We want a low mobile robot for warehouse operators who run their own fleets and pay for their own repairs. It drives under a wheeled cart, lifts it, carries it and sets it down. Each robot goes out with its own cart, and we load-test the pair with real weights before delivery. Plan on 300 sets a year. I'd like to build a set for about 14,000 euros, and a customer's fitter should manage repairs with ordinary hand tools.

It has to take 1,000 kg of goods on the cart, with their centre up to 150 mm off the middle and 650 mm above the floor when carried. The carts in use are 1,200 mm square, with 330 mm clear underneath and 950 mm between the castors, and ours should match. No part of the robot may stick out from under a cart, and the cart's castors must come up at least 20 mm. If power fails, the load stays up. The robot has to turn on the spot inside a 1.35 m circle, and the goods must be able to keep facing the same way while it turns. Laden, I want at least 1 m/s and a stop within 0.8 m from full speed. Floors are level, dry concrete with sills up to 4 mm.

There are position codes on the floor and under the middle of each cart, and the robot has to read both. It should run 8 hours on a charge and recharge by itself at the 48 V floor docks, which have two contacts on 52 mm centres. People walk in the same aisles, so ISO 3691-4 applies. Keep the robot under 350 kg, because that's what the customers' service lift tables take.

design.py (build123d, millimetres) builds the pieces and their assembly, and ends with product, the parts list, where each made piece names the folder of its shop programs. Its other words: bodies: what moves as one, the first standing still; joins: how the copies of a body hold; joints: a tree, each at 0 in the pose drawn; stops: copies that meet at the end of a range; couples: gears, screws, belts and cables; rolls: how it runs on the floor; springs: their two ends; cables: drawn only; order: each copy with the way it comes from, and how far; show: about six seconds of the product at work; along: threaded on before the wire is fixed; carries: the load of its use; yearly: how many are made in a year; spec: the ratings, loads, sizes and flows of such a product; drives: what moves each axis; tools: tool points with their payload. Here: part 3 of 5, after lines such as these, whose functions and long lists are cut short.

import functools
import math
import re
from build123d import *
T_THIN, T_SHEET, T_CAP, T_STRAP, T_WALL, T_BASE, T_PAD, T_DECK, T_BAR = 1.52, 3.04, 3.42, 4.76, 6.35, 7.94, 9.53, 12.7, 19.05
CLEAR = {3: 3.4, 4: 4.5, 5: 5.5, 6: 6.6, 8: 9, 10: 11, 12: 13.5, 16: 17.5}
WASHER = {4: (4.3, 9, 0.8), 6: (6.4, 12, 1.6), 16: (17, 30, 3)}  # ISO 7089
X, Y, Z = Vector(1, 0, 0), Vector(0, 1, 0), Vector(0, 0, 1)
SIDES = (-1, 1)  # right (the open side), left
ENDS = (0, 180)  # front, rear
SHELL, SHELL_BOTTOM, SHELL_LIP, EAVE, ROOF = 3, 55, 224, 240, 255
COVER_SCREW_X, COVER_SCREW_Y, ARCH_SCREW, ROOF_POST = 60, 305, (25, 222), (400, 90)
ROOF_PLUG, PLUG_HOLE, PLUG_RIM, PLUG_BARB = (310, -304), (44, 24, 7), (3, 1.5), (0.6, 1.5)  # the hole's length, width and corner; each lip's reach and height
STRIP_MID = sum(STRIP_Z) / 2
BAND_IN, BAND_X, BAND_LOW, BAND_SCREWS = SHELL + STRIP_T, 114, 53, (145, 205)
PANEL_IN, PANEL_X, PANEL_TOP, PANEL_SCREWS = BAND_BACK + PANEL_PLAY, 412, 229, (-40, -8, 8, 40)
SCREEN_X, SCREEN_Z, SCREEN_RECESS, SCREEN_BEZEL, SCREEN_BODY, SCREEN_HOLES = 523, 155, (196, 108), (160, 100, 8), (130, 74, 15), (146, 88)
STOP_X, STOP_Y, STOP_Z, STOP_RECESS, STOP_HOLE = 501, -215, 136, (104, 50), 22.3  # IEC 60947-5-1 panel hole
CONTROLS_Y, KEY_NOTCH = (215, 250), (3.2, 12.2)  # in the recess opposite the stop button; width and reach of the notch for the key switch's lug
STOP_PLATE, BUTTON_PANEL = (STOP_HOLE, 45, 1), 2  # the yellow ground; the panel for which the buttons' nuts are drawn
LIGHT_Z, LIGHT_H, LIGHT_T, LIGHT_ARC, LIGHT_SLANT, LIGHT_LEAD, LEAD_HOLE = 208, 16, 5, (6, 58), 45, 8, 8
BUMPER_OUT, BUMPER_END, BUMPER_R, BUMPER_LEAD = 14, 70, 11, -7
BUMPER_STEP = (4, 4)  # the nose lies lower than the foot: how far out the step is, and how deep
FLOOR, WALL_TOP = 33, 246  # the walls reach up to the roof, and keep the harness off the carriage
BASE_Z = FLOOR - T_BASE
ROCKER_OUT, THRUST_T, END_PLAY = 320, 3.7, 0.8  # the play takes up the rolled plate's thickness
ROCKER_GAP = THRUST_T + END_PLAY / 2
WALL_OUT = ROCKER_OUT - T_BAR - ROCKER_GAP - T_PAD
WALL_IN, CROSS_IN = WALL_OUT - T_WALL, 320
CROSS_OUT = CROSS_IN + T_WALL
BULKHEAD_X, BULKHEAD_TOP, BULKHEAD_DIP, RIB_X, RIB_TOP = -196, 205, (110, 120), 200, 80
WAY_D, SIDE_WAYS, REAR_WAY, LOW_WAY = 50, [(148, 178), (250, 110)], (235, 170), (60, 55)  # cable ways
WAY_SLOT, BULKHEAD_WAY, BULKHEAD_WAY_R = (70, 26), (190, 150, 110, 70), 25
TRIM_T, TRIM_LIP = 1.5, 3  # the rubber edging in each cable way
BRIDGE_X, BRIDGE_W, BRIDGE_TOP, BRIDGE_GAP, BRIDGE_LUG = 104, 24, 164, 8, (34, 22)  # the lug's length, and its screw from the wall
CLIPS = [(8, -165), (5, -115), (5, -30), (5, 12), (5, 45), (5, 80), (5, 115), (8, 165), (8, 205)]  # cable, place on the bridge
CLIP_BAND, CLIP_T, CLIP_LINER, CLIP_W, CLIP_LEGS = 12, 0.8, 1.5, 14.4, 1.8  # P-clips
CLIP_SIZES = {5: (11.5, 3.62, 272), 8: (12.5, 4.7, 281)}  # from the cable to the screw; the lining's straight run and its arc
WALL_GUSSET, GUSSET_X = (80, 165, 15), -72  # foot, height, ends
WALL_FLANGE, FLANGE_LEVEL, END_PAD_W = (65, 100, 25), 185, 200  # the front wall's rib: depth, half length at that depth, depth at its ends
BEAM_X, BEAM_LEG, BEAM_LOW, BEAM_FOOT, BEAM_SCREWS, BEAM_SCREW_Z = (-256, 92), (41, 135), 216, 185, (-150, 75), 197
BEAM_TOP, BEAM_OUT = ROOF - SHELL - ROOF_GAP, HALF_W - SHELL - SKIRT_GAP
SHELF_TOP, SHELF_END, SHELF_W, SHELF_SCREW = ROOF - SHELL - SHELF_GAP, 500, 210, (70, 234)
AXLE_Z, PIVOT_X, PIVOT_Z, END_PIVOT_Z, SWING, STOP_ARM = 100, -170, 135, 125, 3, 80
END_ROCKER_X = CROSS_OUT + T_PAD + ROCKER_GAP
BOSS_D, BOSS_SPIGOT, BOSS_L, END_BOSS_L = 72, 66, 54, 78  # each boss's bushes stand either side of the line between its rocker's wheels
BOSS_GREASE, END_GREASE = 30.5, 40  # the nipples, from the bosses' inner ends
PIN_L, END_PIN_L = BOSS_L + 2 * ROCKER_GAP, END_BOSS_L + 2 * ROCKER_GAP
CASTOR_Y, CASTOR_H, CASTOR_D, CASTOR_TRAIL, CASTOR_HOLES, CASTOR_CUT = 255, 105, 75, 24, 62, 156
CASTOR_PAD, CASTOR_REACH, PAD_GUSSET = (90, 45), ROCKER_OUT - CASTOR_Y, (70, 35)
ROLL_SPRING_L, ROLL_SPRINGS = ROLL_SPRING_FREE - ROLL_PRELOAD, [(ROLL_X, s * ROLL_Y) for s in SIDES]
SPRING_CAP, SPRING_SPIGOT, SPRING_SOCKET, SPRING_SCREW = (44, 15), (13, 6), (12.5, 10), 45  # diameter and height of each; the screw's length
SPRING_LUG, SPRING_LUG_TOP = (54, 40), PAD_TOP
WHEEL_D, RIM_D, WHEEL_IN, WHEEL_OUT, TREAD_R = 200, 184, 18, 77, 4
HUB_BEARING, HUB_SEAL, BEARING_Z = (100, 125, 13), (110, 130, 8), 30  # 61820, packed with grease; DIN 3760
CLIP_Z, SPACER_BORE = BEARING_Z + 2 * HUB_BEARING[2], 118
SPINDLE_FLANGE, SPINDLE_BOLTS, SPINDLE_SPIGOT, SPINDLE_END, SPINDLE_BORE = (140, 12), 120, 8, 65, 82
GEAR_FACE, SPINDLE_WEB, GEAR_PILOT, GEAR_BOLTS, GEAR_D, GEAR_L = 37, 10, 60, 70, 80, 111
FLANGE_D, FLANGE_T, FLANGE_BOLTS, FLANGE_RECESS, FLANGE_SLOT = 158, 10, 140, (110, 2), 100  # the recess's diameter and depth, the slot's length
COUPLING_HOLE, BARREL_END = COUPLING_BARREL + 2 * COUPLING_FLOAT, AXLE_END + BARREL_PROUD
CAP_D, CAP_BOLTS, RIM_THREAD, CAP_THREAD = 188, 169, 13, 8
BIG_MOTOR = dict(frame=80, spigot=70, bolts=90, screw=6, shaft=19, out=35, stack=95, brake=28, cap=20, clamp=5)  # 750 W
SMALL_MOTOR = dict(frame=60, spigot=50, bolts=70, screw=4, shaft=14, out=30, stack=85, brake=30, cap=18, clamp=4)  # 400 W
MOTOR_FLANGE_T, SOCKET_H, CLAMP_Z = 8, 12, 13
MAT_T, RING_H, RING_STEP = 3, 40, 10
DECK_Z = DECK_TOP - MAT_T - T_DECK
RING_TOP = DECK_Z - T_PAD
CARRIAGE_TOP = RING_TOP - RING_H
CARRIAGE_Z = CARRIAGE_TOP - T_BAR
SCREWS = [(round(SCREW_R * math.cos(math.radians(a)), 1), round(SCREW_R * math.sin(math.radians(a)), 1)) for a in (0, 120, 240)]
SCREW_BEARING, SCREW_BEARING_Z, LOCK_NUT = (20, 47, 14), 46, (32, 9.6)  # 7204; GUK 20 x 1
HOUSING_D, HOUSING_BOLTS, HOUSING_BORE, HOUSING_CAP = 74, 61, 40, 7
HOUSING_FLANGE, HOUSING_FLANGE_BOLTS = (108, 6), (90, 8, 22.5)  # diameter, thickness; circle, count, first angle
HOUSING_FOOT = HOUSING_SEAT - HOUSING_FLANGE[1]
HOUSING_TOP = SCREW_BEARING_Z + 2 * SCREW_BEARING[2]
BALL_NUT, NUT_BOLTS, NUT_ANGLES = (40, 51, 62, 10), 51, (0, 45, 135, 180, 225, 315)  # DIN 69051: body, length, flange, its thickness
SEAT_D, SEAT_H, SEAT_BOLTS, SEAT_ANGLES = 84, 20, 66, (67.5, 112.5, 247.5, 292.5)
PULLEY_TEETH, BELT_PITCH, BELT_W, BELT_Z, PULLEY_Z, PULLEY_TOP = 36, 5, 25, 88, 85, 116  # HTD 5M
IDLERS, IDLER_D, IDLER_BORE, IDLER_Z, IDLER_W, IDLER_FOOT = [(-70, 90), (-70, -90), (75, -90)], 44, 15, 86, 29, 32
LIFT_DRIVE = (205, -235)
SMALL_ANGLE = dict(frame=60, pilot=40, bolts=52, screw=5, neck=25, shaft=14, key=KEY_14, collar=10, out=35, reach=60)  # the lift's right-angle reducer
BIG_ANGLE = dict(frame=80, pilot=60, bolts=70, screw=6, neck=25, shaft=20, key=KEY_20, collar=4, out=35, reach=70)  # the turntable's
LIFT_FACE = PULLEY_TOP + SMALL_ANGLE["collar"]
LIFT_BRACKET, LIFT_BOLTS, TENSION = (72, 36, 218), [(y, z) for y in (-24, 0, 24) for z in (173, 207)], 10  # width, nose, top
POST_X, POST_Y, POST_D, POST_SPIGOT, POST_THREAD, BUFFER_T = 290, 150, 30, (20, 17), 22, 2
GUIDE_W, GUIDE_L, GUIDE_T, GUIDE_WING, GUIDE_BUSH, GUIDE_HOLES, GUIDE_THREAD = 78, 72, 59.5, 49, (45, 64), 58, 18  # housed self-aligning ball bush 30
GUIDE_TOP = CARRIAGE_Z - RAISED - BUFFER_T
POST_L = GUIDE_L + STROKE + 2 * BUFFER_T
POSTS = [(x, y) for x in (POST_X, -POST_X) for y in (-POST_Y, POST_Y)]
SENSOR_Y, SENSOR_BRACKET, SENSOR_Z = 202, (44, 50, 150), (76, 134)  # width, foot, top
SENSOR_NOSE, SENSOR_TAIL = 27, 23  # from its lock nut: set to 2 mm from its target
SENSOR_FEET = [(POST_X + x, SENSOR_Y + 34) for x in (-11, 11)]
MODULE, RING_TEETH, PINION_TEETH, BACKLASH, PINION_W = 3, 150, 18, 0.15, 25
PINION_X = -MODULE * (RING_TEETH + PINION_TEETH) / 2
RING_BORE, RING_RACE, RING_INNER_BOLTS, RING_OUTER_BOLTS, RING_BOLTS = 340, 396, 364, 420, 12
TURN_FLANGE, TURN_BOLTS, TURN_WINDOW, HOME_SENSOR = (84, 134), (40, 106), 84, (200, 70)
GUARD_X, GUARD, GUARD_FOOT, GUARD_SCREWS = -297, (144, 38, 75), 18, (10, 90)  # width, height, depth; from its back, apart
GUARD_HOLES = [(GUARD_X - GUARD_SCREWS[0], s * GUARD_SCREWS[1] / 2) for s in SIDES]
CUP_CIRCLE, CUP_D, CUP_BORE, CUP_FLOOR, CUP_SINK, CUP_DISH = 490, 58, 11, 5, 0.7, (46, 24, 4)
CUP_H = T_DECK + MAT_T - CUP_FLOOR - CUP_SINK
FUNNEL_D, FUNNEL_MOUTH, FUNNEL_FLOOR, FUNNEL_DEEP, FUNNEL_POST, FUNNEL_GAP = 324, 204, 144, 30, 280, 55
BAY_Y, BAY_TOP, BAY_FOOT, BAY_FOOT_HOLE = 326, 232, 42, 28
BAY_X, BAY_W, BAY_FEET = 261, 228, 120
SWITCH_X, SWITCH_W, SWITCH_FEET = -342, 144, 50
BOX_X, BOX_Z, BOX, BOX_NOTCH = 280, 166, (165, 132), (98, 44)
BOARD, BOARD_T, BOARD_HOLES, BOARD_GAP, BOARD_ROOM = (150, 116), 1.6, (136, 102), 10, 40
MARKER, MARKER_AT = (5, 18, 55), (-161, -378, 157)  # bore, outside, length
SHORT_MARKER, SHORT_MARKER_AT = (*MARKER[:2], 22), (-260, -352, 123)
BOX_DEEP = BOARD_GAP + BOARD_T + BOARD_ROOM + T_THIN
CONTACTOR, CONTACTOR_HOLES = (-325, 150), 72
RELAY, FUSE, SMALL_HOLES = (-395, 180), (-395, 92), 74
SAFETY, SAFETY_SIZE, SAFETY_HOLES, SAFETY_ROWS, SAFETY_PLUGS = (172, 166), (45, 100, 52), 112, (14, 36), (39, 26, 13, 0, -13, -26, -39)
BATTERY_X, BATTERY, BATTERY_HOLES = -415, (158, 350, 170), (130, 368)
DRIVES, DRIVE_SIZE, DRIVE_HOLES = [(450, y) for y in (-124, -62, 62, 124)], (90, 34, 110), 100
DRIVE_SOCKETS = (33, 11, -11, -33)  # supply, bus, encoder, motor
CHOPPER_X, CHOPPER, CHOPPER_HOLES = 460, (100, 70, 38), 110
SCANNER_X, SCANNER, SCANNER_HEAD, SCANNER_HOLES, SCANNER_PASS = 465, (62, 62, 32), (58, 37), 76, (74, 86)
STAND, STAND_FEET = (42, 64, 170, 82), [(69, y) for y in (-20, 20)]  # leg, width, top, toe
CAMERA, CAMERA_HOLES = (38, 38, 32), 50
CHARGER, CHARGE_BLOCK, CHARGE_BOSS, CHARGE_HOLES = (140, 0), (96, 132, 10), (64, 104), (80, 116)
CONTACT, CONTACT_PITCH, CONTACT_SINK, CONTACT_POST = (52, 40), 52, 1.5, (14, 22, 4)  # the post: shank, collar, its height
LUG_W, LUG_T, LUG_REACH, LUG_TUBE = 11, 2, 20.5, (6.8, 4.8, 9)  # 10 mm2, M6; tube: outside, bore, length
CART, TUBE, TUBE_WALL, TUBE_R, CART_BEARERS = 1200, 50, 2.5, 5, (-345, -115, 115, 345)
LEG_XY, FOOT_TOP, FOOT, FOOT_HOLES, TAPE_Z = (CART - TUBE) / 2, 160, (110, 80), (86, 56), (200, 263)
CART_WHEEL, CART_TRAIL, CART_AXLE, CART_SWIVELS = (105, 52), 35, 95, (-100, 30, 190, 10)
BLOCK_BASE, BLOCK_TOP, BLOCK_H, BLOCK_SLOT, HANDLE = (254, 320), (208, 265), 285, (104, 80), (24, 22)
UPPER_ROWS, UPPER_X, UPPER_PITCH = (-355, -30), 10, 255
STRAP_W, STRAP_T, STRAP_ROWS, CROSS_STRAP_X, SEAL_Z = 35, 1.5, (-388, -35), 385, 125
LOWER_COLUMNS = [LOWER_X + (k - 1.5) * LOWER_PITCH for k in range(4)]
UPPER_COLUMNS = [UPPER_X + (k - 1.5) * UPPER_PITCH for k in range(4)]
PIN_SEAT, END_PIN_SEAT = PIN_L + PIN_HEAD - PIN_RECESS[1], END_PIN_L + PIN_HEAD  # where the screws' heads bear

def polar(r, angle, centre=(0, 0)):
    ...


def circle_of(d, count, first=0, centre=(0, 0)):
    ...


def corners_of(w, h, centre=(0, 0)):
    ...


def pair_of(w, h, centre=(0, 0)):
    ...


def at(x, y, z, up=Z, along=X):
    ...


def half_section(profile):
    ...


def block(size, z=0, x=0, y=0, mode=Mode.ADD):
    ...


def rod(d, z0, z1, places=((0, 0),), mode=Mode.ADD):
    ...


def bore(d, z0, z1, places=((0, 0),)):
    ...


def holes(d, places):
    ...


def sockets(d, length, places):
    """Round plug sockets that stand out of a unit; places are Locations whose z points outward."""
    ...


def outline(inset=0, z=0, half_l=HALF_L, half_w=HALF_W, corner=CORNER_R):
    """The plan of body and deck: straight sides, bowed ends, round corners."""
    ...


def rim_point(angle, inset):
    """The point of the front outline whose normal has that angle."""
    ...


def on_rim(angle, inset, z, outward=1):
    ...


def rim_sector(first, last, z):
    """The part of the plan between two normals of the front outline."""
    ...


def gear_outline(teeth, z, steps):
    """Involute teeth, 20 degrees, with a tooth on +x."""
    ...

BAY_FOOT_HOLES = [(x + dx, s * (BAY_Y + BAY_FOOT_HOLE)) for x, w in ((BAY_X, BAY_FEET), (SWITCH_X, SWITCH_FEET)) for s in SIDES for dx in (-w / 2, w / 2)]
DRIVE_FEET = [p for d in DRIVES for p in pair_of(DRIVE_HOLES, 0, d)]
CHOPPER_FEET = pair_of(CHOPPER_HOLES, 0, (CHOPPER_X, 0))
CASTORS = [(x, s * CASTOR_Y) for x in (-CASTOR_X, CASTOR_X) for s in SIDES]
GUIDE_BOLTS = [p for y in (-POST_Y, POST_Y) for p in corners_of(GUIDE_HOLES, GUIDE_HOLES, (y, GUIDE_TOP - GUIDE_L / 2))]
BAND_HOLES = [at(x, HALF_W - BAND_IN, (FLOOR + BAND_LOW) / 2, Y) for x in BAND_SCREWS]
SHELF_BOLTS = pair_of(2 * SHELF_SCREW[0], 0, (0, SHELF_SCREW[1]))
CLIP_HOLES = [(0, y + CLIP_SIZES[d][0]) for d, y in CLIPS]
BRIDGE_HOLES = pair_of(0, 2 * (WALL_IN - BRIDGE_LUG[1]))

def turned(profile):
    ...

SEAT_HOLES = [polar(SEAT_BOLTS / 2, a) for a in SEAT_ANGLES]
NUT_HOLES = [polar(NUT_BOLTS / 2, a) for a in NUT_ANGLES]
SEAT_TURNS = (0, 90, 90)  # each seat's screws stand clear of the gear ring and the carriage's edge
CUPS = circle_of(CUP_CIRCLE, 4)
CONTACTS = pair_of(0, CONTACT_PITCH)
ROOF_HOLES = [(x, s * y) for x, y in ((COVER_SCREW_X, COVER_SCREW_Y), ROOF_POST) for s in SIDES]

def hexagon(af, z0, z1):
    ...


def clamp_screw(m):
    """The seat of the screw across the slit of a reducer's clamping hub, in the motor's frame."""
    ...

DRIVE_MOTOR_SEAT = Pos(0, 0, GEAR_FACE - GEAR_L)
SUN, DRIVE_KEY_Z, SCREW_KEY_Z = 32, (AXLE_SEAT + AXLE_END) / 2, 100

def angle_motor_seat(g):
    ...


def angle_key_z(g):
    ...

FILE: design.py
def make_guide_block():
    """Its seat is z = 0, and the post runs along y."""
    high, (bush, length) = CROSS_IN - POST_X, GUIDE_BUSH
    with BuildPart() as guide:
        with BuildSketch(Plane.XZ):
            Polygon((0, 0), (GUIDE_W / 2, 0), (GUIDE_W / 2, GUIDE_WING), (0.45 * bush, GUIDE_WING), (0.35 * bush, GUIDE_T), (0, GUIDE_T), align=None)
            mirror(about=Plane.YZ)
        extrude(amount=GUIDE_L / 2, both=True)
        with Locations(Location((0, 0, high), (90, 0, 0))):
            Cylinder(bush / 2, GUIDE_L, mode=Mode.SUBTRACT)
            Cylinder(bush / 2, length)
            Cylinder(0.3 * bush + 0.2 * POST_D, length, mode=Mode.SUBTRACT)
            Cylinder(0.3 * bush + 0.2 * POST_D, length - 0.06 * bush)
            Cylinder(POST_D / 2 + 0.02, GUIDE_L, mode=Mode.SUBTRACT)
        bore(7, 0, GUIDE_T, corners_of(GUIDE_HOLES, GUIDE_HOLES))
        bore(8, 0, GUIDE_THREAD, corners_of(GUIDE_HOLES, GUIDE_HOLES))
    return guide.part


def make_slewing_inner():
    with BuildPart() as ring:
        revolve(half_section([(RING_BORE, 0, 1), (RING_RACE - 0.2, 0, 1), (RING_RACE - 0.2, 17), (RING_RACE + 9.8, 22), (RING_RACE - 0.2, 27), (RING_RACE - 0.2, RING_H - 5, 1), (RING_BORE, RING_H - 5, 1)]), Axis.Z)
        with Locations(*[(x, y, RING_H - 5) for x, y in circle_of(RING_INNER_BOLTS, RING_BOLTS, 15)]):
            CounterBoreHole(CLEAR[8] / 2, 7.5, 9)
    return ring.part


def make_slewing_outer():
    with BuildPart() as ring:
        extrude(gear_outline(RING_TEETH, RING_STEP, 1), PINION_W + 2)
        rod(RING_OUTER_BOLTS + 20, RING_STEP, RING_H)
        revolve(half_section([(0, 0), (RING_RACE, 0), (RING_RACE, 16.9), (RING_RACE + 10.2, 22), (RING_RACE, 27.1), (RING_RACE, RING_H), (0, RING_H)]), Axis.Z, mode=Mode.SUBTRACT)
        bore(8, RING_H - 20, RING_H, circle_of(RING_OUTER_BOLTS, RING_BOLTS))
        bore(14, RING_STEP, RING_STEP + 4, [HOME_SENSOR])  # the home mark
    return ring.part


# ================================================================ electrical units
def flanged(size, pitch, screw, t=4):
    """A unit's foot, with two holes pitch = (x, y) apart."""
    block((*size, t))
    holes(CLEAR[screw], pair_of(*pitch))


BATTERY_EDGE, BATTERY_POLE, BATTERY_CHARGE, BATTERY_SOCKET = 150, 50, (18, -6), -45  # the row of terminals at each end of the lid, and places in it


def make_battery():
    length, width, high = BATTERY
    with BuildPart() as battery:
        block(BATTERY)
        fillet(battery.edges().filter_by(Axis.Z), 6)
        for x, y in pair_of(BATTERY_HOLES[0], 0):
            block((18, BATTERY_HOLES[1] + 18, 4), 0, x)
        holes(CLEAR[6], corners_of(*BATTERY_HOLES))
        rod(22, high, high + 18, pair_of(0, 2 * BATTERY_EDGE, (BATTERY_POLE, 0)))
        rod(16, high, high + 18, pair_of(0, 2 * BATTERY_EDGE, (BATTERY_SOCKET, 0)) + [(x, BATTERY_EDGE) for x in BATTERY_CHARGE])
        rod(26, high, high + 10, [(0, -BATTERY_EDGE)])  # service isolator
    return battery.part


def make_servo_drive():
    length, width, high = DRIVE_SIZE
    with BuildPart() as drive:
        flanged((DRIVE_HOLES + 10, width), (DRIVE_HOLES, 0), 4)
        block(DRIVE_SIZE)
        for x in range(-36, 37, 12):  # cooling fins
            block((6, 8, high - 14), 7, x, width / 2 - 4, Mode.SUBTRACT)
        for x in DRIVE_SOCKETS:
            block((16, 22, SOCKET_H), high, x)
    return drive.part

def make_supply_comb():
    with BuildPart() as comb:
        block((22, DRIVES[-1][1] - DRIVES[0][1] + 34, 22))
        for x, y in DRIVES:
            block((16 - 0.04, 22, SOCKET_H), 0, 0, y, Mode.SUBTRACT)  # grips the drive's socket
    return comb.part


def make_brake_chopper():
    length, width, high = CHOPPER
    with BuildPart() as chopper:
        flanged((CHOPPER_HOLES + 10, width), (CHOPPER_HOLES, 0), 4)
        block(CHOPPER)
        for y in range(-28, 29, 8):  # cooling fins
            block((length - 45, 4, 8), high - 8, -22.5, y, Mode.SUBTRACT)
    return chopper.part


def make_safety_controller():
    width, length, high = SAFETY_SIZE
    with BuildPart() as controller:
        flanged((width, SAFETY_HOLES + 10), (0, SAFETY_HOLES), 4)
        block(SAFETY_SIZE)
        fillet(controller.edges().filter_by(Axis.Y).group_by(Axis.Z)[-1], 3)
        for z in SAFETY_ROWS:  # two strips of coded plugs
            block((8, length - 8, 12), z - 6, -width / 2)
    return controller.part


def make_contactor():
    with BuildPart() as contactor:
        flanged((86, 40), (CONTACTOR_HOLES, 0), 4)
        block((54, 70, 26))
        with Locations((0, -5, 28)):
            Cylinder(27, 100, rotation=(90, 0, 0))
        fillet(contactor.edges().filter_by(GeomType.CIRCLE).group_by(Axis.Y)[-1], 5)
    return contactor.part


def make_contactor_poles():
    with BuildPart() as poles:
        block((46, 14, 2))
        for x in (-14, 14):
            rod(8, 0, 22, [(x, 0)])
            rod(18, 2, 14, [(x, 0)])
    return poles.part


def small_unit(size):
    with BuildPart() as unit:
        flanged((size[0], SMALL_HOLES + 10), (0, SMALL_HOLES), 4)
        block(size)
        chamfer(unit.edges().filter_by(Axis.X).group_by(Axis.Z)[-1], 5)
    return unit.part


def make_precharge_relay():
    return small_unit((24, 60, 36))


def make_fuse_holder():
    return small_unit((22, 58, 30))


def make_radio():
    return small_unit((24, 60, 26))


def make_converter():
    with BuildPart() as converter:
        flanged((84, 80), (CONTACTOR_HOLES, 0), 4)
        block((60, 80, 34))
        for x in range(-21, 22, 7):
            block((3, 80, 8), 26, x, mode=Mode.SUBTRACT)
    return converter.part


COMPUTER, COMPUTER_PORTS = (120, 116, 48), (-40, -20, 0, 20, 40)


def make_computer():
    with BuildPart() as computer:
        block((*BOARD, 3))
        holes(CLEAR[3], corners_of(*BOARD_HOLES))
        block(COMPUTER)
        for x in range(-50, 51, 10):
            block((5, COMPUTER[1], 10), COMPUTER[2] - 10, x, mode=Mode.SUBTRACT)
        sockets(13, 10, [at(s * COMPUTER[0] / 2, y, 20, X * s, Y) for s in SIDES for y in COMPUTER_PORTS])
    return computer.part


def make_scanner():
    with BuildPart() as scanner:
        flanged((20, SCANNER_HOLES + 12), (0, SCANNER_HOLES), 4)
        block(SCANNER)
        rod(SCANNER_HEAD[0], SCANNER[2], SCANNER[2] + SCANNER_HEAD[1])
        fillet(scanner.edges().group_by(Axis.Z)[-1], 5)
        sockets(13, 10, [at(-SCANNER[0] / 2, s * 12, 16, -X, Y) for s in SIDES])  # stop contacts, data
    return scanner.part


def make_code_camera():
    with BuildPart() as camera:
        flanged((CAMERA_HOLES + 10, 14), (CAMERA_HOLES, 0), 3)
        block(CAMERA)
        rod(28, CAMERA[2], CAMERA[2] + 14)
        bore(20, CAMERA[2] + 11, CAMERA[2] + 14)
        sockets(10, 8, [at(CAMERA[0] / 2, 12, 22, X, Y)])
    return camera.part


def make_proximity_sensor():
    with BuildPart() as sensor:
        rod(12, -SENSOR_TAIL, SENSOR_NOSE)
        hexagon(17, -4, 0)
    return sensor.part


def panel_unit():
    with BuildPart() as unit:
        block(SCREEN_BEZEL)
        block(SCREEN_BODY, -SCREEN_BODY[2])
        fillet(unit.edges().filter_by(Axis.Z), 4)
        bore(3, 0, 6.5, corners_of(*SCREEN_HOLES))
    return unit.part


def make_touch_screen():
    with BuildPart() as screen:
        add(panel_unit())
        block((*SCREEN_BODY[:2], 1), SCREEN_BEZEL[2] - 1, mode=Mode.SUBTRACT)
    return screen.part


def make_depth_camera():
    with BuildPart() as camera:
        add(panel_unit())
        bore(22, SCREEN_BEZEL[2] - 3, SCREEN_BEZEL[2], [(x, 0) for x in (-42, 0, 42)])
    return camera.part


def make_stop_body():
    with BuildPart() as body:
        rod(29.5, 0, 11)
        fillet(body.edges().group_by(Axis.Z)[-1], 1.2)
        rod(22, -13, 0)
        bore(18.34, 5, 11)  # the head's stem slides here
    return body.part


def make_stop_head():
    with BuildPart() as head:
        rod(30, 20, 39)
        fillet(head.edges().group_by(Axis.Z)[-1], 9.5)
        fillet(head.edges().group_by(Axis.Z)[0], 1.5)
        rod(18.04, 10.2, 36.2)
        with BuildSketch(Plane.XY.offset(39)):  # arrows that show the way to turn
            for a in (0, 120, 240):
                SlotArc(CenterArc((0, 0), 5.7, a, 60), 1.05)
                with Locations(Location((*polar(5.7, a), 0), (0, 0, a + 30))):
                    RegularPolygon(2.1, 3)
        extrude(amount=-0.7, mode=Mode.SUBTRACT)
    return head.part


def make_stop_nut():
    with BuildPart() as nut:
        rod(29, -BUTTON_PANEL - 6, -BUTTON_PANEL)
        holes(2.9, circle_of(29, 12))
        holes(22, [(0, 0)])
    return nut.part


def make_stop_contacts():
    with BuildPart() as contacts:
        block((29.5, 29.5, 6), -19)  # coupling on the body's end
        fillet(contacts.edges().filter_by(Axis.Z), 2)
        for x, y in pair_of(10, 0):
            block((9.7, 38, 28), -47, x)
        for x, y in corners_of(10, 38):
            block((4.5, 12, 4.5), -41.25, x, y, Mode.SUBTRACT)  # the wire goes in here
        bore(6.5, -47, -44, corners_of(10, 28))
        rod(5.5, -46, -43.6, corners_of(10, 28))  # terminal screws
        for x, y in corners_of(10, 28):
            block((5.5, 1, 1.6), -46.8, x, y, Mode.SUBTRACT)
    return contacts.part


def make_start_button():
    with BuildPart() as body:
        rod(25, 0, 2.2)
        chamfer(body.edges().sort_by(Axis.Z)[-1], 0.8)
        rod(22, -16, 0)
        rod(20, -30, 0)
        for x, y in [(0, 0), *circle_of(11, 4)]:  # solder tabs
            block((0.5, 2.8, 7), -37, x, y)
            with Locations((x, y, -35)):
                Cylinder(0.6, 1, rotation=(0, 90, 0), mode=Mode.SUBTRACT)
        bore(19.4, 1.95, 2.2)  # light ring
        bore(17.2, -3.4, 2.2)
    return body.part


def make_start_button_cap():
    with BuildPart() as cap:
        rod(17, -0.3, 2.5)
        fillet(cap.edges().sort_by(Axis.Z)[-1], 0.25)
    return cap.part


def make_key_switch():
    with BuildPart() as head:
        add(turned([(16, -16), (22, -16), (22, 0), (30, 0), (30, 9, 1.5), (19.3, 9), (19.3, 2), (0, 2), (0, -2), (16, -2)]))
        block((3, 2.4, 1.6), -1.6, y=11.5)  # the lug for the panel's notch
        block((3, 4, 2), -16, y=9.5, mode=Mode.SUBTRACT)  # the slot for the carrier's key
    return head.part


def make_key_switch_lock():
    with BuildPart() as lock:
        add(turned([(0, 2), (19, 2), (19, 10.5, 0.6), (0, 10.5)]))
        block((2, 8, 21), 9)  # the key
        with BuildSketch(Plane.YZ):
            with Locations((0, 32)):
                RectangleRounded(24, 20, 7)
            with Locations((0, 37)):
                Circle(2.5, mode=Mode.SUBTRACT)
        extrude(amount=1, both=True)
    return lock.part


def make_key_switch_nut():
    with BuildPart() as nut:
        rod(28.6, -BUTTON_PANEL - 5, -BUTTON_PANEL)
        holes(2.4, circle_of(29.2, 12))
        holes(22, [(0, 0)])
    return nut.part


def make_key_switch_contacts():
    with BuildPart() as contacts:
        block((30, 34, 8), -20)  # carrier, latched on the barrel
        bore(22.1, -16, -12)
        block((2.95, 4, 2), -16, y=10)  # its key
        for x, y in pair_of(20, 0):
            block((9.8, 40, 25), -45, x)
        bore(6.6, -45, -41, corners_of(20, 30))
        rod(5.8, -43, -41, corners_of(20, 30))  # terminal screws
        for x, y in corners_of(20, 30):
            block((5, 0.8, 1.2), -43.6, x, y, Mode.SUBTRACT)
        for x, y in corners_of(20, 40):
            block((5, 8, 4), -39, x, y, Mode.SUBTRACT)  # the wire goes in here
    return contacts.part


def make_rescue_socket():
    with BuildPart() as socket:
        add(turned([(0, -30), (20, -30), (20, -16), (22, -16), (22, 0), (27, 0), (27, 4, 1), (16, 4), (16, -10), (0, -10)]))
        rod(2.5, -10, 0, pair_of(7, 0))
    return socket.part


def make_sounder():
    return turned([(0, -30), (20, -30), (20, -16), (22, -16), (22, 0), (29, 0), (29, 10, 2), (5, 10), (5, 6), (0, 6)])


def make_barrel_nut():
    with BuildPart() as nut:
        hexagon(25, -BUTTON_PANEL - 3, -BUTTON_PANEL)
        holes(22.08, [(0, 0)])
    return nut.part


def make_cable_lug():
    outside, inside, length = LUG_TUBE
    with BuildPart() as lug:
        rod(LUG_W, 0, LUG_T)
        block((LUG_W / 2 + 0.2, LUG_W, LUG_T), 0, LUG_W / 4)
        holes(6.4, [(0, 0)])
        for x, w, h, r in ((LUG_W / 2, LUG_W, LUG_T, 0.4), (LUG_REACH - length, outside, outside, outside / 2 - 0.02)):  # the flat palm opens into the tube
            with BuildSketch(Plane.YZ.offset(x)), Locations((0, h / 2)):
                RectangleRounded(w, h, r)
        loft()
        with Locations((LUG_REACH - length / 2, 0, outside / 2)):
            Cylinder(outside / 2, length, rotation=(0, 90, 0))
            Cylinder(inside / 2, length, rotation=(0, 90, 0), mode=Mode.SUBTRACT)
    return lug.part


def make_clip_band(d):
    """The cable runs along y, and the screw stands at +x."""
    screw, r, bend = CLIP_SIZES[d][0], d / 2 + CLIP_LINER + CLIP_T / 2, 1.5 + CLIP_T / 2
    end, middle, leg = screw + CLIP_BAND / 2, r + CLIP_T / 2, CLIP_LEGS - CLIP_T / 2
    fall = math.degrees(math.asin((middle - leg - bend) / (r + bend)))
    knee = polar(r + bend, fall)[0]
    with BuildPart() as band:
        with BuildLine(Plane.XZ) as path:
            Line((end, CLIP_T / 2), (0, CLIP_T / 2))
            CenterArc((0, middle), r, -90, -270 - fall)
            CenterArc((knee, leg + bend), bend, 180 - fall, 90 + fall)
            Line((knee, leg), (end, leg))
        with BuildSketch(Plane((end, 0, CLIP_T / 2), x_dir=Y, z_dir=-X)):
            Rectangle(CLIP_BAND, CLIP_T)
        sweep(path=path.line)
        holes(5.3, [(screw, 0)])
        fillet(band.edges().filter_by(Axis.Z).group_by(Axis.X)[-1], 0.4 * CLIP_BAND)
    return band.part


def make_clip_liner(d):
    screw, run, arc = CLIP_SIZES[d]
    with BuildPart() as liner:
        with BuildSketch(Plane.YZ) as channel:  # it grips the band's edges
            with Locations((0, CLIP_LINER / 2)):
                Rectangle(CLIP_W, CLIP_LINER + 2 * CLIP_T)
            with Locations((0, CLIP_T / 2)):
                Rectangle(CLIP_BAND + 0.1, CLIP_T + 0.1, mode=Mode.SUBTRACT)
            with Locations((0, -0.5)):
                Rectangle(CLIP_BAND - 4, 1.2, mode=Mode.SUBTRACT)
        extrude(amount=run)
        revolve(channel.sketch, Axis((0, 0, d / 2 + CLIP_LINER + CLIP_T), Y), arc)
        split(bisect_by=Plane.XY)
    return liner.part


def edging(w, h, r, t):
    """A rubber channel round a rounded opening in a wall that lies from z = 0 to t."""
    with BuildPart() as trim:
        for out, z, high, mode in ((TRIM_LIP, -TRIM_T, t + 2 * TRIM_T, Mode.ADD), (TRIM_LIP + 1, 0, t, Mode.SUBTRACT), (0, 0, t, Mode.ADD), (-TRIM_T, -TRIM_T, t + 2 * TRIM_T, Mode.SUBTRACT)):
            with BuildSketch(Plane.XY.offset(z)):
                if w == h:
                    Circle(r + out)
                elif h == 2 * r:
                    SlotOverall(w + 2 * out, h + 2 * out)
                else:
                    RectangleRounded(w + 2 * out, h + 2 * out, r + out)
            extrude(amount=high, mode=mode)
    return trim.part


def make_notch_edging():
    with BuildPart() as trim:
        add(edging(BOX_NOTCH[0], 2 * BOX_NOTCH[1], 6, T_THIN))
        split(bisect_by=Plane.XZ.offset(-1), keep=Keep.BOTTOM)
    return trim.part


def make_roof_plug():
    """The roof's face is z = 0."""
    w, h, r = PLUG_HOLE
    with BuildPart() as plug:
        for out, z, high, mode in ((PLUG_RIM[0], 0, PLUG_RIM[1], Mode.ADD), (0, 0, -SHELL, Mode.ADD), (PLUG_BARB[0], -SHELL, -PLUG_BARB[1], Mode.ADD), (-TRIM_T, 0, -SHELL - PLUG_BARB[1], Mode.SUBTRACT)):
            with BuildSketch(Plane.XY.offset(z)):
                RectangleRounded(w + 2 * out, h + 2 * out, r + out)
            extrude(amount=high, mode=mode)
    return plug.part


def make_left_light():
    with BuildPart() as light:
        extrude(outline(PANEL_IN - LIGHT_T), LIGHT_H / 2, both=True)
        fillet(light.edges().group_by(Axis.Z)[0] + light.edges().group_by(Axis.Z)[-1], 3)
        extrude(outline(PANEL_IN), LIGHT_H, both=True, mode=Mode.SUBTRACT)
        extrude(rim_sector(0, LIGHT_ARC[1], 0), LIGHT_H, both=True, mode=Mode.INTERSECT)
        split(bisect_by=Plane((*rim_point(LIGHT_ARC[0], PANEL_IN), 0), z_dir=(0, *polar(1, LIGHT_SLANT))))  # the inner end is cut on the slant
    return light.part


def make_right_light():
    with BuildPart() as light:
        add(make_left_light())
        mirror(about=Plane.XZ, mode=Mode.REPLACE)
    return light.part


def make_bumper():
    with BuildPart() as bumper:
        extrude(outline(-BUMPER_OUT, BASE_Z), BAND_LOW - BASE_Z - BUMPER_STEP[1])
        fillet(bumper.edges().group_by(Axis.Z)[0] + bumper.edges().group_by(Axis.Z)[-1], BUMPER_R)
        extrude(outline(-BUMPER_STEP[0], FLOOR), BAND_LOW - FLOOR)
        fillet(bumper.edges().group_by(Axis.Z)[-1], 2)
        extrude(outline(BAND_IN), BAND_LOW + 1, mode=Mode.SUBTRACT)
        extrude(rim_sector(-BUMPER_END, BUMPER_END, 0), BAND_LOW + 1, dir=Z, mode=Mode.INTERSECT)
    return bumper.part


# ================================================================ the cart's castors, blocks and straps
def make_cart_castor_plate():
    with BuildPart() as plate:
        block((FOOT[0] - 6, FOOT[1] - 4, 7), -7)
        fillet(plate.edges().filter_by(Axis.Z), 8)
        holes(CLEAR[8], corners_of(*FOOT_HOLES))
        rod(72, -16, -7)
    return plate.part


def make_cart_castor_fork():
    width = CART_WHEEL[1] + 4
    with BuildPart() as fork:
        with BuildSketch(Plane.XZ):
            Polygon((-38, -24), (-38, -40), (CART_TRAIL - 14, -CART_AXLE - 9), (CART_TRAIL + 17, -CART_AXLE), (CART_TRAIL + 10, -24), align=None)
            with Locations((CART_TRAIL, -CART_AXLE)):
                Circle(17)
        extrude(amount=width / 2 + 4, both=True)
        block((200, width, 120), -149, mode=Mode.SUBTRACT)
        rod(76, -25, -16)
        with Locations((CART_TRAIL, 0, -CART_AXLE)):
            Cylinder(6, width + 8, rotation=(90, 0, 0))
        sockets(19, 9, [at(CART_TRAIL, s * (width / 2 + 4), -CART_AXLE, Y * s) for s in SIDES])
    return fork.part


def make_cart_wheel_hub():
    half = CART_WHEEL[1] / 2
    with BuildPart() as hub:
        revolve(half_section([(12, -half), (84, -half), (84, half), (12, half)]), Axis.Z)
        for s in SIDES:
            bore(17, s * half, s * (half - 10), circle_of(58, 7))
    return hub.part


def make_cart_tyre():
    d, half = CART_WHEEL[0], CART_WHEEL[1] / 2
    return turned([(84, -half), (d, -half, 4), (d, -1.5, 1), (d - 8, -1.5), (d - 8, 1.5), (d, 1.5, 1), (d, half, 4), (84, half)])


def make_leg_tape():
    with BuildPart() as tape:
        with BuildSketch():
            RectangleRounded(TUBE + 0.8, TUBE + 0.8, TUBE_R + 0.4)
            RectangleRounded(TUBE, TUBE, TUBE_R, mode=Mode.SUBTRACT)
        extrude(amount=TAPE_Z[1] - TAPE_Z[0])
    return tape.part


def block_half(z, k):
    """Half a test block's width (k = 0) or depth (k = 1) at that height."""
    return (BLOCK_BASE[k] + (BLOCK_TOP[k] - BLOCK_BASE[k]) * z / BLOCK_H) / 2


SEAL_PLACE = at(0, -block_half(SEAL_Z, 1), SEAL_Z, Vector(0, -BLOCK_H, (BLOCK_BASE[1] - BLOCK_TOP[1]) / 2))


def make_test_block():
    with BuildPart() as weight:
        for size, z in ((BLOCK_BASE, 0), (BLOCK_TOP, BLOCK_H)):
            with BuildSketch(Plane.XY.offset(z)):
                Rectangle(*size)
        loft(ruled=True)
        block((BLOCK_BASE[0], *BLOCK_SLOT), BLOCK_H - BLOCK_SLOT[1], mode=Mode.SUBTRACT)
        with Locations((0, 0, BLOCK_H - HANDLE[1])):
            Cylinder(HANDLE[0] / 2, BLOCK_SLOT[0], rotation=(90, 0, 0))
    return weight.part


def make_block_seal():
    return turned([(0, 0), (22, 0), (22, 5, 1), (10, 5), (10, 2), (0, 2)])


def strap(points, plane):
    with BuildPart() as loop:
        with BuildSketch(plane):
            inner = Polygon(*points, align=None, mode=Mode.PRIVATE)
            offset(inner, STRAP_T)
            add(inner, mode=Mode.SUBTRACT)
        extrude(amount=STRAP_W / 2, both=True)
    return loop.part


def make_long_strap():
    """Over the upper handles, down both flanks and under the lower handles; z = 0 is between the tiers."""
    over, under, sill = BLOCK_H - HANDLE[1] + HANDLE[0] / 2, -HANDLE[1] - HANDLE[0] / 2, BLOCK_H - BLOCK_SLOT[1]
    flank = lambda s, upper, lower, lift: [(lower + 3 * s, under), (upper + s * block_half(0, 0), lift), (upper + s * block_half(sill, 0), sill + lift), (upper + 5 * s, over + lift)]
    return strap(flank(1, UPPER_COLUMNS[-1], LOWER_COLUMNS[-1], STRAP_T) + flank(-1, UPPER_COLUMNS[0], LOWER_COLUMNS[0], 0)[::-1], Plane.XZ)


def make_cross_strap():
    front, back = UPPER_ROWS
    return strap([(front - block_half(0, 1), 0), (back + block_half(0, 1), 0), (back + block_half(BLOCK_H, 1), BLOCK_H), (front - block_half(BLOCK_H, 1), BLOCK_H)], Plane.YZ)


def make_ratchet():
    """Its back lies on the strap at z = 0, and x runs up the strap."""
    with BuildPart() as ratchet:
        with BuildSketch(Plane.XZ):
            Polygon((-35, 0), (70, 0), (88, 12), (84, 40), (0, 54), (-22, 50), (-20, 38), (34, 27), (-35, 15), align=None)
        extrude(amount=STRAP_W / 2 + 7, both=True)
        block((300, STRAP_W + 8, 100), 3, mode=Mode.SUBTRACT)
        for x, z, d in ((66, 23, 28), (-10, 44, 10), (-24, 9, 7)):  # drum, grip, anchor bolt
            with Locations((x, 0, z)):
                Cylinder(d / 2, STRAP_W + 10, rotation=(90, 0, 0))
    return ratchet.part


# ================================================================ where each copy lies
COPIES = {}  # piece: [(place, body, station), ...]; a station is a sub-assembly


def put(piece, places, body="chassis", station=None):
    COPIES.setdefault(piece, []).extend((p, body, station) for p in ([places] if isinstance(places, Location) else places))


def on(frame, points, z=0, up=Z):
    return [frame * at(x, y, z, up) for x, y in points]


def copies(piece, shape):
    return [place * shape for place, body, station in COPIES[piece]]


def named(piece, station=None):
    return [f"{piece}-{k + 1}" for k, c in enumerate(COPIES[piece]) if station in (None, c[2])]


def put_motor(kind, seat, body, rotor, station, turn=0):
    m = BIG_MOTOR if kind == "Drive" else SMALL_MOTOR
    size = "Drive" if kind == "Drive" else "Axis"
    for part in ("stator", "brake", "encoder"):
        put(f"{size} {part}", seat * Rot(0, 0, turn), body, station)
    put(f"{size} rotor", seat, rotor, station)
    put(f"{kind} reducer input", seat, rotor, station)
    put(f"{size} clamp screw", seat * clamp_screw(m), rotor, station)
    put(f"{size} motor screw", on(seat, circle_of(m["bolts"], 4, 45), -MOTOR_FLANGE_T, -Z), body, station)


def put_bearing(kind, place, inner, outer, station):
    put(f"{kind} bearing inner", place, inner, station)
    put(f"{kind} bearing outer", place, outer, station)
    put(f"{kind} bearing balls", place, outer, station)


WORLD, HANDS, TURNS = Location(), {-1: "right", 1: "left"}, [Rot(0, 0, a) for a in ENDS]

# frame
put("Base plate", Pos(0, 0, BASE_Z))
put("Side wall", [at(0, y, 0, -Y) for y in (-WALL_IN, WALL_OUT)])
for piece, x in (("Front wall", CROSS_IN), ("Rear wall", -CROSS_OUT), ("Bulkhead", BULKHEAD_X), ("Floor rib", RIB_X)):
    put(piece, at(x, 0, 0, X, Y))
put("Wall gusset", [at(GUSSET_X + s * T_WALL / 2, s * WALL_IN, FLOOR, X * -s, Y * -s) for s in SIDES])
put("Wall flange", Pos(CROSS_OUT, 0, FLANGE_LEVEL))
put("Bridge lug", [at(BRIDGE_X, s * WALL_IN, BRIDGE_TOP - 2 * T_WALL, Z, X * -s) for s in SIDES])
put("Cable bridge", Pos(BRIDGE_X, 0, BRIDGE_TOP - T_WALL))
put("Bridge screw", on(Pos(BRIDGE_X, 0, BRIDGE_TOP), BRIDGE_HOLES))
CLIP_PARTS = {d: [f"{size} clip {part}" for part in ("band", "liner")] for d, size in zip(CLIP_SIZES, ("Small", "Large"))}
for d, y in CLIPS:
    for piece in CLIP_PARTS[d]:
        put(piece, at(BRIDGE_X, y, BRIDGE_TOP, Z, Y))
put("Clip screw", on(Pos(BRIDGE_X, 0, BRIDGE_TOP), CLIP_HOLES, CLIP_LEGS))
EDGED = {"Round edging": [("Side wall", SIDE_WAYS), ("Rear wall", [REAR_WAY])], "Slot edging": [("Bulkhead", [LOW_WAY])],
         "Window edging": [("Bulkhead", pair_of(2 * BULKHEAD_WAY[0], 0, (0, BULKHEAD_WAY[1])))]}
for piece, walls in EDGED.items():
    for wall, ways in walls:
        for copy, (place, body, station) in zip(named(wall), COPIES[wall]):
            put(piece, on(place, ways), station=copy)
put("Rim band", TURNS)
put("Band screw", [t * place for t in TURNS for place in BAND_HOLES])
put("Guard strip", [t * Pos(0, 0, STRIP_MID) * Rot(flip, 0, 0) for t in TURNS for flip in ENDS])
put("Right beam", WORLD)
put("Left beam", WORLD)
put("Beam screw", [at(x, s * (WALL_OUT + T_STRAP), BEAM_SCREW_Z, Y * s) for s in SIDES for x in BEAM_SCREWS])
put("Scanner shelf", TURNS)
put("Shelf screw", [t * at(CROSS_OUT + T_STRAP, y, z, X, Y) for t in TURNS for y, z in SHELF_BOLTS])

# rockers; a pivot's frame lies on its pad, z outward, x toward the stop
PIVOTS = {f"{HANDS[s]} rocker": at(PIVOT_X, s * (WALL_OUT + T_PAD), PIVOT_Z, Y * s, -X) for s in SIDES} | {"end rocker": at(CROSS_OUT + T_PAD, 0, END_PIVOT_Z, X, Y)}
put("Side rocker", at(0, T_BAR - ROCKER_OUT, 0, -Y), "right rocker", "right rocker")
put("Side rocker", at(0, ROCKER_OUT, 0, -Y), "left rocker", "left rocker")
for s, hand in HANDS.items():
    put("Side boss", at(PIVOT_X, s * (ROCKER_OUT - T_BAR), PIVOT_Z, Y * s, X * -s), f"{hand} rocker", f"{hand} rocker")
put("End rocker", at(END_ROCKER_X, 0, 0, X, Y), "end rocker", "end rocker")
put("End boss", PIVOTS["end rocker"] * Pos(0, 0, ROCKER_GAP), "end rocker", "end rocker")
PIVOT_KINDS = {"right rocker": "Pivot", "left rocker": "Pivot", "end rocker": "End"}
for rocker, f in PIVOTS.items():
    kind = PIVOT_KINDS[rocker]
    long, seat, grease = (END_PIN_L, END_PIN_SEAT, END_GREASE) if kind == "End" else (PIN_L, PIN_SEAT, BOSS_GREASE)
    put(f"{kind} pad", f * Pos(0, 0, -T_PAD), station=rocker)
    put(f"{kind} pin", f, station=rocker)
    put(f"{kind} screw", f * Pos(0, 0, seat), station=rocker)
    put("Grease nipple", at(*(f * Pos(0, 0, ROCKER_GAP + grease)).position + Z * BOSS_D / 2), rocker, rocker)
    put("Pivot washer", f * at(0, 0, -T_PAD - T_WALL, -Z), station=rocker)
    put("Pivot nut", f * at(0, 0, -T_PAD - T_WALL - WASHER[16][2], -Z), station=rocker)
    put("Swing stop", f * Pos(STOP_ARM, 0, 0), station=rocker)
    put("Stop nut", f * at(STOP_ARM, 0, -T_PAD - T_WALL, -Z), station=rocker)
    put("Pivot bush", [f * at(0, 0, ROCKER_GAP, -Z), f * Pos(0, 0, long - ROCKER_GAP)], rocker, rocker)
SPRING_CAP_Z = FLOOR + ROLL_SPRING_L
put("Spring lug", [Pos(END_ROCKER_X, y, SPRING_LUG_TOP - T_DECK) for x, y in ROLL_SPRINGS], "end rocker", "end rocker")
put("Spring screw", on(WORLD, ROLL_SPRINGS, SPRING_CAP_Z + SPRING_CAP[1] - SPRING_SOCKET[1] + SPRING_SCREW), "end rocker")
put("Spring nut", on(WORLD, ROLL_SPRINGS, SPRING_LUG_TOP - T_DECK, -Z), "end rocker")
put("Spring cap", on(WORLD, ROLL_SPRINGS, SPRING_CAP_Z), "end rocker")
put("Roll spring", on(WORLD, ROLL_SPRINGS, FLOOR))
put("Spring stud", on(WORLD, ROLL_SPRINGS, FLOOR))
CASTOR_ROCKERS = ("right rocker", "left rocker", "end rocker", "end rocker")
for k, ((x, y), rocker) in enumerate(zip(CASTORS, CASTOR_ROCKERS), 1):
    pad = at(x, y, CASTOR_H, Z, -X if x > 0 else Y * math.copysign(1, y))
    put("Castor pad", pad, rocker, rocker)
    put("Pad gusset", pad * at(CASTOR_REACH - T_BAR, -T_PAD / 2, T_PAD, Y, -X), rocker, rocker)
    put("Castor screw", on(pad, corners_of(CASTOR_HOLES, CASTOR_HOLES), T_PAD), rocker)
    put("Castor nut", on(pad, corners_of(CASTOR_HOLES, CASTOR_HOLES), -8, -Z), rocker)
    put("Castor plate", Pos(x, y, 0), rocker, f"fork {k}")
    put("Castor fork", Pos(x, y, 0), f"fork {k}", f"fork {k}")
    for s, hand in HANDS.items():
        put("Castor wheel", at(x - CASTOR_TRAIL, y, CASTOR_D / 2, Y * s), f"castor {k} {hand}", f"fork {k}")

# drive units
HUBS = {hand: at(0, s * ROCKER_OUT, AXLE_Z, Y * s, X * -s) for s, hand in HANDS.items()}
for hand, f in HUBS.items():
    rocker, wheel = f"{hand} rocker", f"{hand} wheel"
    put("Spindle", f, rocker, rocker)
    put("Spindle screw", on(f, circle_of(SPINDLE_BOLTS, 6), -T_BAR, -Z), rocker, rocker)
    put("Drive reducer", f, rocker, rocker)
    put("Drive reducer output", f, wheel, rocker)
    put("Drive reducer screw", on(f, circle_of(GEAR_BOLTS, 4, 45), GEAR_FACE + SPINDLE_WEB), rocker, rocker)
    put_motor("Drive", f * DRIVE_MOTOR_SEAT, rocker, f"{hand} rotor", rocker)
    put("Wheel key", f * Pos(0, 0, DRIVE_KEY_Z), wheel, rocker)
    for k in range(2):
        put_bearing("Hub", f * Pos(0, 0, BEARING_Z + k * HUB_BEARING[2]), rocker, wheel, rocker)
    put("Hub seal", f * Pos(0, 0, WHEEL_IN), wheel, rocker)
    put("Hub circlip", f * Pos(0, 0, CLIP_Z), rocker, rocker)
    for piece in ("Wheel rim", "Tread", "Bearing spacer", "Coupling hub", "Coupling disc", "Drive flange"):
        put(piece, f, wheel, rocker)
    put("Flange screw", on(f, circle_of(FLANGE_BOLTS, 6), WHEEL_OUT), wheel, rocker)
    put("Hub cap", f * Pos(0, 0, WHEEL_OUT), wheel, rocker)
    put("Cap screw", on(f, circle_of(CAP_BOLTS, 6, 30), WHEEL_OUT + T_SHEET), wheel, rocker)

# lift
for k, ((x, y), turn) in enumerate(zip(SCREWS, SEAT_TURNS), 1):
    f, spin, seat = Pos(x, y, 0), f"screw {k}", Pos(x, y, CARRIAGE_Z - SEAT_H) * Rot(0, 0, turn)
    put("Screw housing", f, station=spin)
    put("Housing flange screw", on(f, circle_of(*HOUSING_FLANGE_BOLTS), HOUSING_FOOT, -Z), station=spin)
    put("End cap", f * Pos(0, 0, HOUSING_FOOT), station=spin)
    put("Bearing cap", f * Pos(0, 0, HOUSING_TOP), station=spin)
    put("Housing screw", on(f, circle_of(HOUSING_BOLTS, 4, 45), HOUSING_FOOT, -Z), station=spin)
    for j in range(2):
        put_bearing("Screw", f * Pos(0, 0, SCREW_BEARING_Z + j * SCREW_BEARING[2]), spin, "chassis", spin)
    for piece, z in (("Ball screw", 0), ("Lock nut", SCREW_BEARING_Z), ("Screw pulley", PULLEY_Z), ("Screw key", SCREW_KEY_Z)):
        put(piece, f * Pos(0, 0, z), spin, spin)
    put("Ball nut", seat, "carriage", spin)
    put("Nut seat", seat, "carriage", spin)
    put("Nut screw", on(seat, NUT_HOLES, -BALL_NUT[3], -Z), "carriage", spin)
    put("Seat screw", on(seat, SEAT_HOLES, SEAT_H + T_BAR), "carriage")
for k, (x, y) in enumerate(IDLERS, 1):
    for piece, z in (("Idler post", FLOOR), ("Idler sleeve", IDLER_Z), ("Idler cap", IDLER_Z + IDLER_W), ("Idler screw", IDLER_Z + IDLER_W + T_PAD)):
        put(piece, Pos(x, y, z))
    put("Idler roller", Pos(x, y, IDLER_Z), f"idler {k}")
put("Belt", Pos(0, 0, BELT_Z))
put("Lift bracket", Pos(*LIFT_DRIVE, 0))
put("Tension washer", [at(CROSS_OUT, LIFT_DRIVE[1] + y, z, X, Y) for y, z in LIFT_BOLTS])
put("Tension screw", [at(CROSS_OUT + WASHER[6][2], LIFT_DRIVE[1] + y, z, X, Y) for y, z in LIFT_BOLTS])
LIFT_GEAR, TURN_GEAR = at(*LIFT_DRIVE, LIFT_FACE, -Z, Y), Pos(PINION_X, 0, CARRIAGE_TOP)
LIFT_MOTOR, TURN_MOTOR = LIFT_GEAR * angle_motor_seat(SMALL_ANGLE), TURN_GEAR * angle_motor_seat(BIG_ANGLE)
for kind, g, f, seat, body, out, wheel, turn in (("Lift", SMALL_ANGLE, LIFT_GEAR, LIFT_MOTOR, "chassis", "lift pulley", ("Motor pulley", SMALL_ANGLE["collar"]), 0),
                                                 ("Turn", BIG_ANGLE, TURN_GEAR, TURN_MOTOR, "carriage", "pinion", ("Pinion", RING_STEP), 180 / PINION_TEETH)):
    station, shaft = f"{kind.lower()} drive", f * Rot(0, 0, turn)
    put(f"{kind} reducer", f, body, station)
    put(f"{kind} reducer output", shaft, out, station)
    put_motor(kind, seat, body, f"{kind.lower()} rotor", station, 180 * (kind == "Lift"))
    put(f"{kind} reducer screw", on(f, circle_of(g["bolts"], 4, 45), T_WALL), body, station)
    for piece, z in ((f"{kind} key", angle_key_z(g)), wheel, ("Shaft cap", g["out"]), ("Shaft screw", g["out"] + T_CAP)):
        put(piece, shaft * Pos(0, 0, z), out, station)
for hand, f in HUBS.items():  # the same cap and screw hold each wheel's coupling hub
    for piece, z in (("Shaft cap", BARREL_END), ("Shaft screw", BARREL_END + T_CAP)):
        put(piece, f * Pos(0, 0, z), f"{hand} wheel", f"{hand} rocker")

put("Guide block", [at(math.copysign(CROSS_IN, x), y, GUIDE_TOP - GUIDE_L / 2, X * -math.copysign(1, x), Y) for x, y in POSTS])
put("Guide screw", [t * at(CROSS_OUT, y, z, X, Y) for t in TURNS for y, z in GUIDE_BOLTS])
put("Carriage", Pos(0, 0, CARRIAGE_Z), "carriage")
put("Guide post", on(WORLD, POSTS, CARRIAGE_Z), "carriage")
put("Lift buffer", on(WORLD, POSTS, CARRIAGE_Z, -Z), "carriage", "upper")
put("Lift buffer", on(WORLD, POSTS, CARRIAGE_Z - POST_L + BUFFER_T, -Z), "carriage", "lower")
for end, z, up in (("upper", CARRIAGE_TOP, Z), ("lower", CARRIAGE_Z - POST_L, -Z)):
    put("Post disc", on(WORLD, POSTS, z, up), "carriage", end)
    put("Post screw", on(WORLD, POSTS, z + up.Z * T_WALL, up), "carriage", end)
put("Sensor bracket", Pos(POST_X, SENSOR_Y, FLOOR))
put("Sensor bracket screw", on(WORLD, SENSOR_FEET, FLOOR + T_SHEET))
put("Limit sensor", [at(POST_X, SENSOR_Y + T_SHEET, z, -Y) for z in SENSOR_Z])

# turntable and deck
put("Turn flange", TURN_GEAR, "carriage")
put("Turn flange screw", on(TURN_GEAR, corners_of(*TURN_BOLTS), T_WALL), "carriage")
put("Pinion guard", at(GUARD_X, 0, CARRIAGE_TOP, X, Y), "carriage")
put("Guard screw", on(WORLD, GUARD_HOLES, CARRIAGE_TOP + T_THIN), "carriage")
put("Home sensor", Pos(*HOME_SENSOR, CARRIAGE_Z), "carriage")
put("Slewing inner", Pos(0, 0, CARRIAGE_TOP), "carriage")
put("Slewing outer", Pos(0, 0, CARRIAGE_TOP), "deck")
put("Inner ring screw", on(WORLD, circle_of(RING_INNER_BOLTS, RING_BOLTS, 15), RING_TOP - 14), "carriage")
put("Ring plate", Pos(0, 0, RING_TOP), "deck")
put("Outer ring screw", on(WORLD, circle_of(RING_OUTER_BOLTS, RING_BOLTS), DECK_Z), "deck")
put("Deck", Pos(0, 0, DECK_Z), "deck")
put("Deck mat", Pos(0, 0, DECK_Z + T_DECK), "deck")
put("Deck cup", on(WORLD, CUPS, DECK_Z + CUP_FLOOR), "deck")
put("Deck screw", on(WORLD, CUPS, DECK_Z + CUP_FLOOR + CUP_H - CUP_DISH[2]), "deck")
put("Funnel standoff", on(WORLD, circle_of(FUNNEL_POST, 4), CARRIAGE_TOP), "carriage")
put("Camera funnel", Pos(0, 0, CARRIAGE_TOP + FUNNEL_GAP), "carriage")
put("Camera glass", Pos(0, 0, CARRIAGE_TOP + FUNNEL_GAP + SHELL - FUNNEL_DEEP), "carriage")
put("Funnel screw", on(WORLD, circle_of(FUNNEL_POST, 4), CARRIAGE_TOP + FUNNEL_GAP + SHELL), "carriage")

# electrics
CAMERAS = [Pos(0, 0, STAND[2]), at(0, 0, STAND[2] - T_SHEET, -Z, Y)]
put("Camera stand", Pos(0, 0, FLOOR))
put("Stand screw", on(WORLD, STAND_FEET, FLOOR + T_SHEET))
put("Code camera", CAMERAS)
put("Camera screw", [p for f in CAMERAS for p in on(f, pair_of(CAMERA_HOLES, 0), 4)])
put("Battery", Pos(BATTERY_X, 0, FLOOR))
put("Battery screw", on(WORLD, corners_of(*BATTERY_HOLES, (BATTERY_X, 0)), FLOOR + 4))
put("Servo drive", on(WORLD, DRIVES, FLOOR))
put("Servo drive screw", on(WORLD, DRIVE_FEET, FLOOR + 4))
put("Supply comb", Pos(DRIVES[0][0] + DRIVE_SOCKETS[0], 0, FLOOR + DRIVE_SIZE[2]))
put("Brake chopper", Pos(CHOPPER_X, 0, FLOOR))
put("Chopper screw", on(WORLD, CHOPPER_FEET, FLOOR + 4))
put("Charge block", Pos(*CHARGER, FLOOR))
put("Charge block screw", on(Pos(*CHARGER, FLOOR), corners_of(*CHARGE_HOLES), CHARGE_BLOCK[2]))
put("Charge contact", on(Pos(*CHARGER, BASE_Z), CONTACTS, 0, -Z))
put("Contact screw", on(Pos(*CHARGER, BASE_Z), CONTACTS, -T_STRAP, -Z))
LUG_Z = FLOOR + CHARGE_BLOCK[2] + CONTACT_POST[2]
for piece, z in (("Contact post", LUG_Z - CONTACT_POST[2]), ("Cable lug", LUG_Z), ("Lug washer", LUG_Z + LUG_T), ("Lug nut", LUG_Z + LUG_T + WASHER[6][2])):
    put(piece, [at(CHARGER[0] + x, CHARGER[1] + y, z, Z, Y * math.copysign(1, y)) for x, y in CONTACTS])
BAYS, SWITCH_BAYS = ([at(x, s * BAY_Y, FLOOR, Z, X * -s) for s in SIDES] for x in (BAY_X, SWITCH_X))
BOX_FACE, COMPUTER_FACE = (f * at(BOX_X - BAY_X, -T_STRAP, BOX_Z - FLOOR, -Y) for f in BAYS)
put("Bay bracket", BAYS)
for hand, f in zip(HANDS.values(), SWITCH_BAYS):
    put("Switch bracket", f, station=f"{hand} bay")
put("Bracket screw", on(WORLD, BAY_FOOT_HOLES, FLOOR + T_STRAP))
put("Board standoff", on(BOX_FACE, corners_of(*BOARD_HOLES)))
put("Control board", BOX_FACE * Pos(0, 0, BOARD_GAP))
put("Cover standoff", on(BOX_FACE, corners_of(*BOARD_HOLES), BOARD_GAP + BOARD_T))
put("Control cover", BOX_FACE)
put("Notch edging", BOX_FACE * at(BOX[0] / 2 - T_THIN, 0, 0, X, Y))
put("Control cover screw", on(BOX_FACE, corners_of(*BOARD_HOLES), BOX_DEEP))
put("Computer", COMPUTER_FACE)
put("Computer screw", on(COMPUTER_FACE, corners_of(*BOARD_HOLES), 3))
UNITS = {}
for piece, side, (x, z), pitch in (("Contactor", 0, CONTACTOR, (CONTACTOR_HOLES, 0)), ("Precharge relay", 0, RELAY, (0, SMALL_HOLES)), ("Fuse holder", 0, FUSE, (0, SMALL_HOLES)),
                                   ("Converter", 1, CONTACTOR, (CONTACTOR_HOLES, 0)), ("Radio", 1, RELAY, (0, SMALL_HOLES))):
    UNITS[piece] = SWITCH_BAYS[side] * at(x - SWITCH_X, -T_STRAP, z - FLOOR, -Y)
    station = "in place" if pitch[0] else f"{HANDS[SIDES[side]]} bay"  # the wide units would hide the bracket's screws
    put(piece, UNITS[piece], station=station)
    put("Unit screw", on(UNITS[piece], pair_of(*pitch), 4), station=station)
UNITS["Safety controller"] = BAYS[0] * at(SAFETY[0] - BAY_X, -T_STRAP, SAFETY[1] - FLOOR, -Y)
put("Safety controller", UNITS["Safety controller"])
put("Unit screw", on(UNITS["Safety controller"], pair_of(0, SAFETY_HOLES), 4), station="in place")
put("Cable marker", at(*MARKER_AT, X + Z, Y))
put("Short marker", at(*SHORT_MARKER_AT, X, Y))
put("Contactor poles", UNITS["Contactor"] * at(0, 45, 28, Y))

# ends and covers
CONTROLS = {"front end": (["Sounder"], ["Rescue socket"]), "rear end": (["Key switch", "Key switch lock"], ["Start button", "Start button cap"])}
for t, end, unit in zip(TURNS, CONTROLS, ("Depth camera", "Touch screen")):
    screen, button = t * at(SCREEN_X, 0, SCREEN_Z, X, Y), t * at(STOP_X, STOP_Y, STOP_Z, X, Y)
    put("End panel", t, station=end)
    for piece, inset in (("Panel washer", SHELL), ("Panel screw", SHELL + WASHER[4][2])):
        put(piece, [t * on_rim(a, PANEL_IN + inset, STRIP_MID, -1) for a in PANEL_SCREWS], station=end)
    for parts, y in zip(CONTROLS[end], CONTROLS_Y):
        for piece, body in zip(parts, ("chassis", parts[0].lower())):
            put(piece, t * at(STOP_X, y, STOP_Z, X, Y), body, end)
        put(f"{parts[0]} nut", t * at(STOP_X + BUTTON_PANEL - SHELL, y, STOP_Z, X, Y), station=end)
    put(unit, screen, station=end)
    put("Screen screw", on(screen, corners_of(*SCREEN_HOLES), -SHELL, -Z), station=end)
    for piece, body in (("Stop button", "chassis"), ("Stop button head", f"{end} stop"), ("Stop button contacts", "chassis")):
        put(piece, button * Pos(0, 0, STOP_PLATE[2]), body, end)
    put("Stop plate", button, station=end)
    put("Stop button nut", button * Pos(0, 0, BUTTON_PANEL - SHELL), station=end)
    for piece in ("Left light", "Right light"):
        put(piece, t * Pos(0, 0, LIGHT_Z), station=end)
    put("Bumper", t)
    put("Scanner", t * Pos(SCANNER_X, 0, SHELF_TOP))
    put("Scanner screw", on(t, pair_of(0, SCANNER_HOLES, (SCANNER_X, 0)), SHELF_TOP + 4))
    put("Beam standoff", on(t, ROOF_HOLES[:2], BEAM_TOP))
    put("Shelf standoff", on(t, ROOF_HOLES[2:], SHELF_TOP))
    put("Top cover", t)
    put("Roof plug", t * Pos(*ROOF_PLUG, ROOF))
    put("Top cover screw", on(t, ROOF_HOLES, ROOF))
put("Key switch contacts", COPIES["Key switch"][0][0], station="rear end")
put("Front side cover", WORLD)
put("Rear side cover", WORLD)
put("Side standoff", [at(s * ARCH_SCREW[0], BEAM_OUT, ARCH_SCREW[1], Y) for s in SIDES])
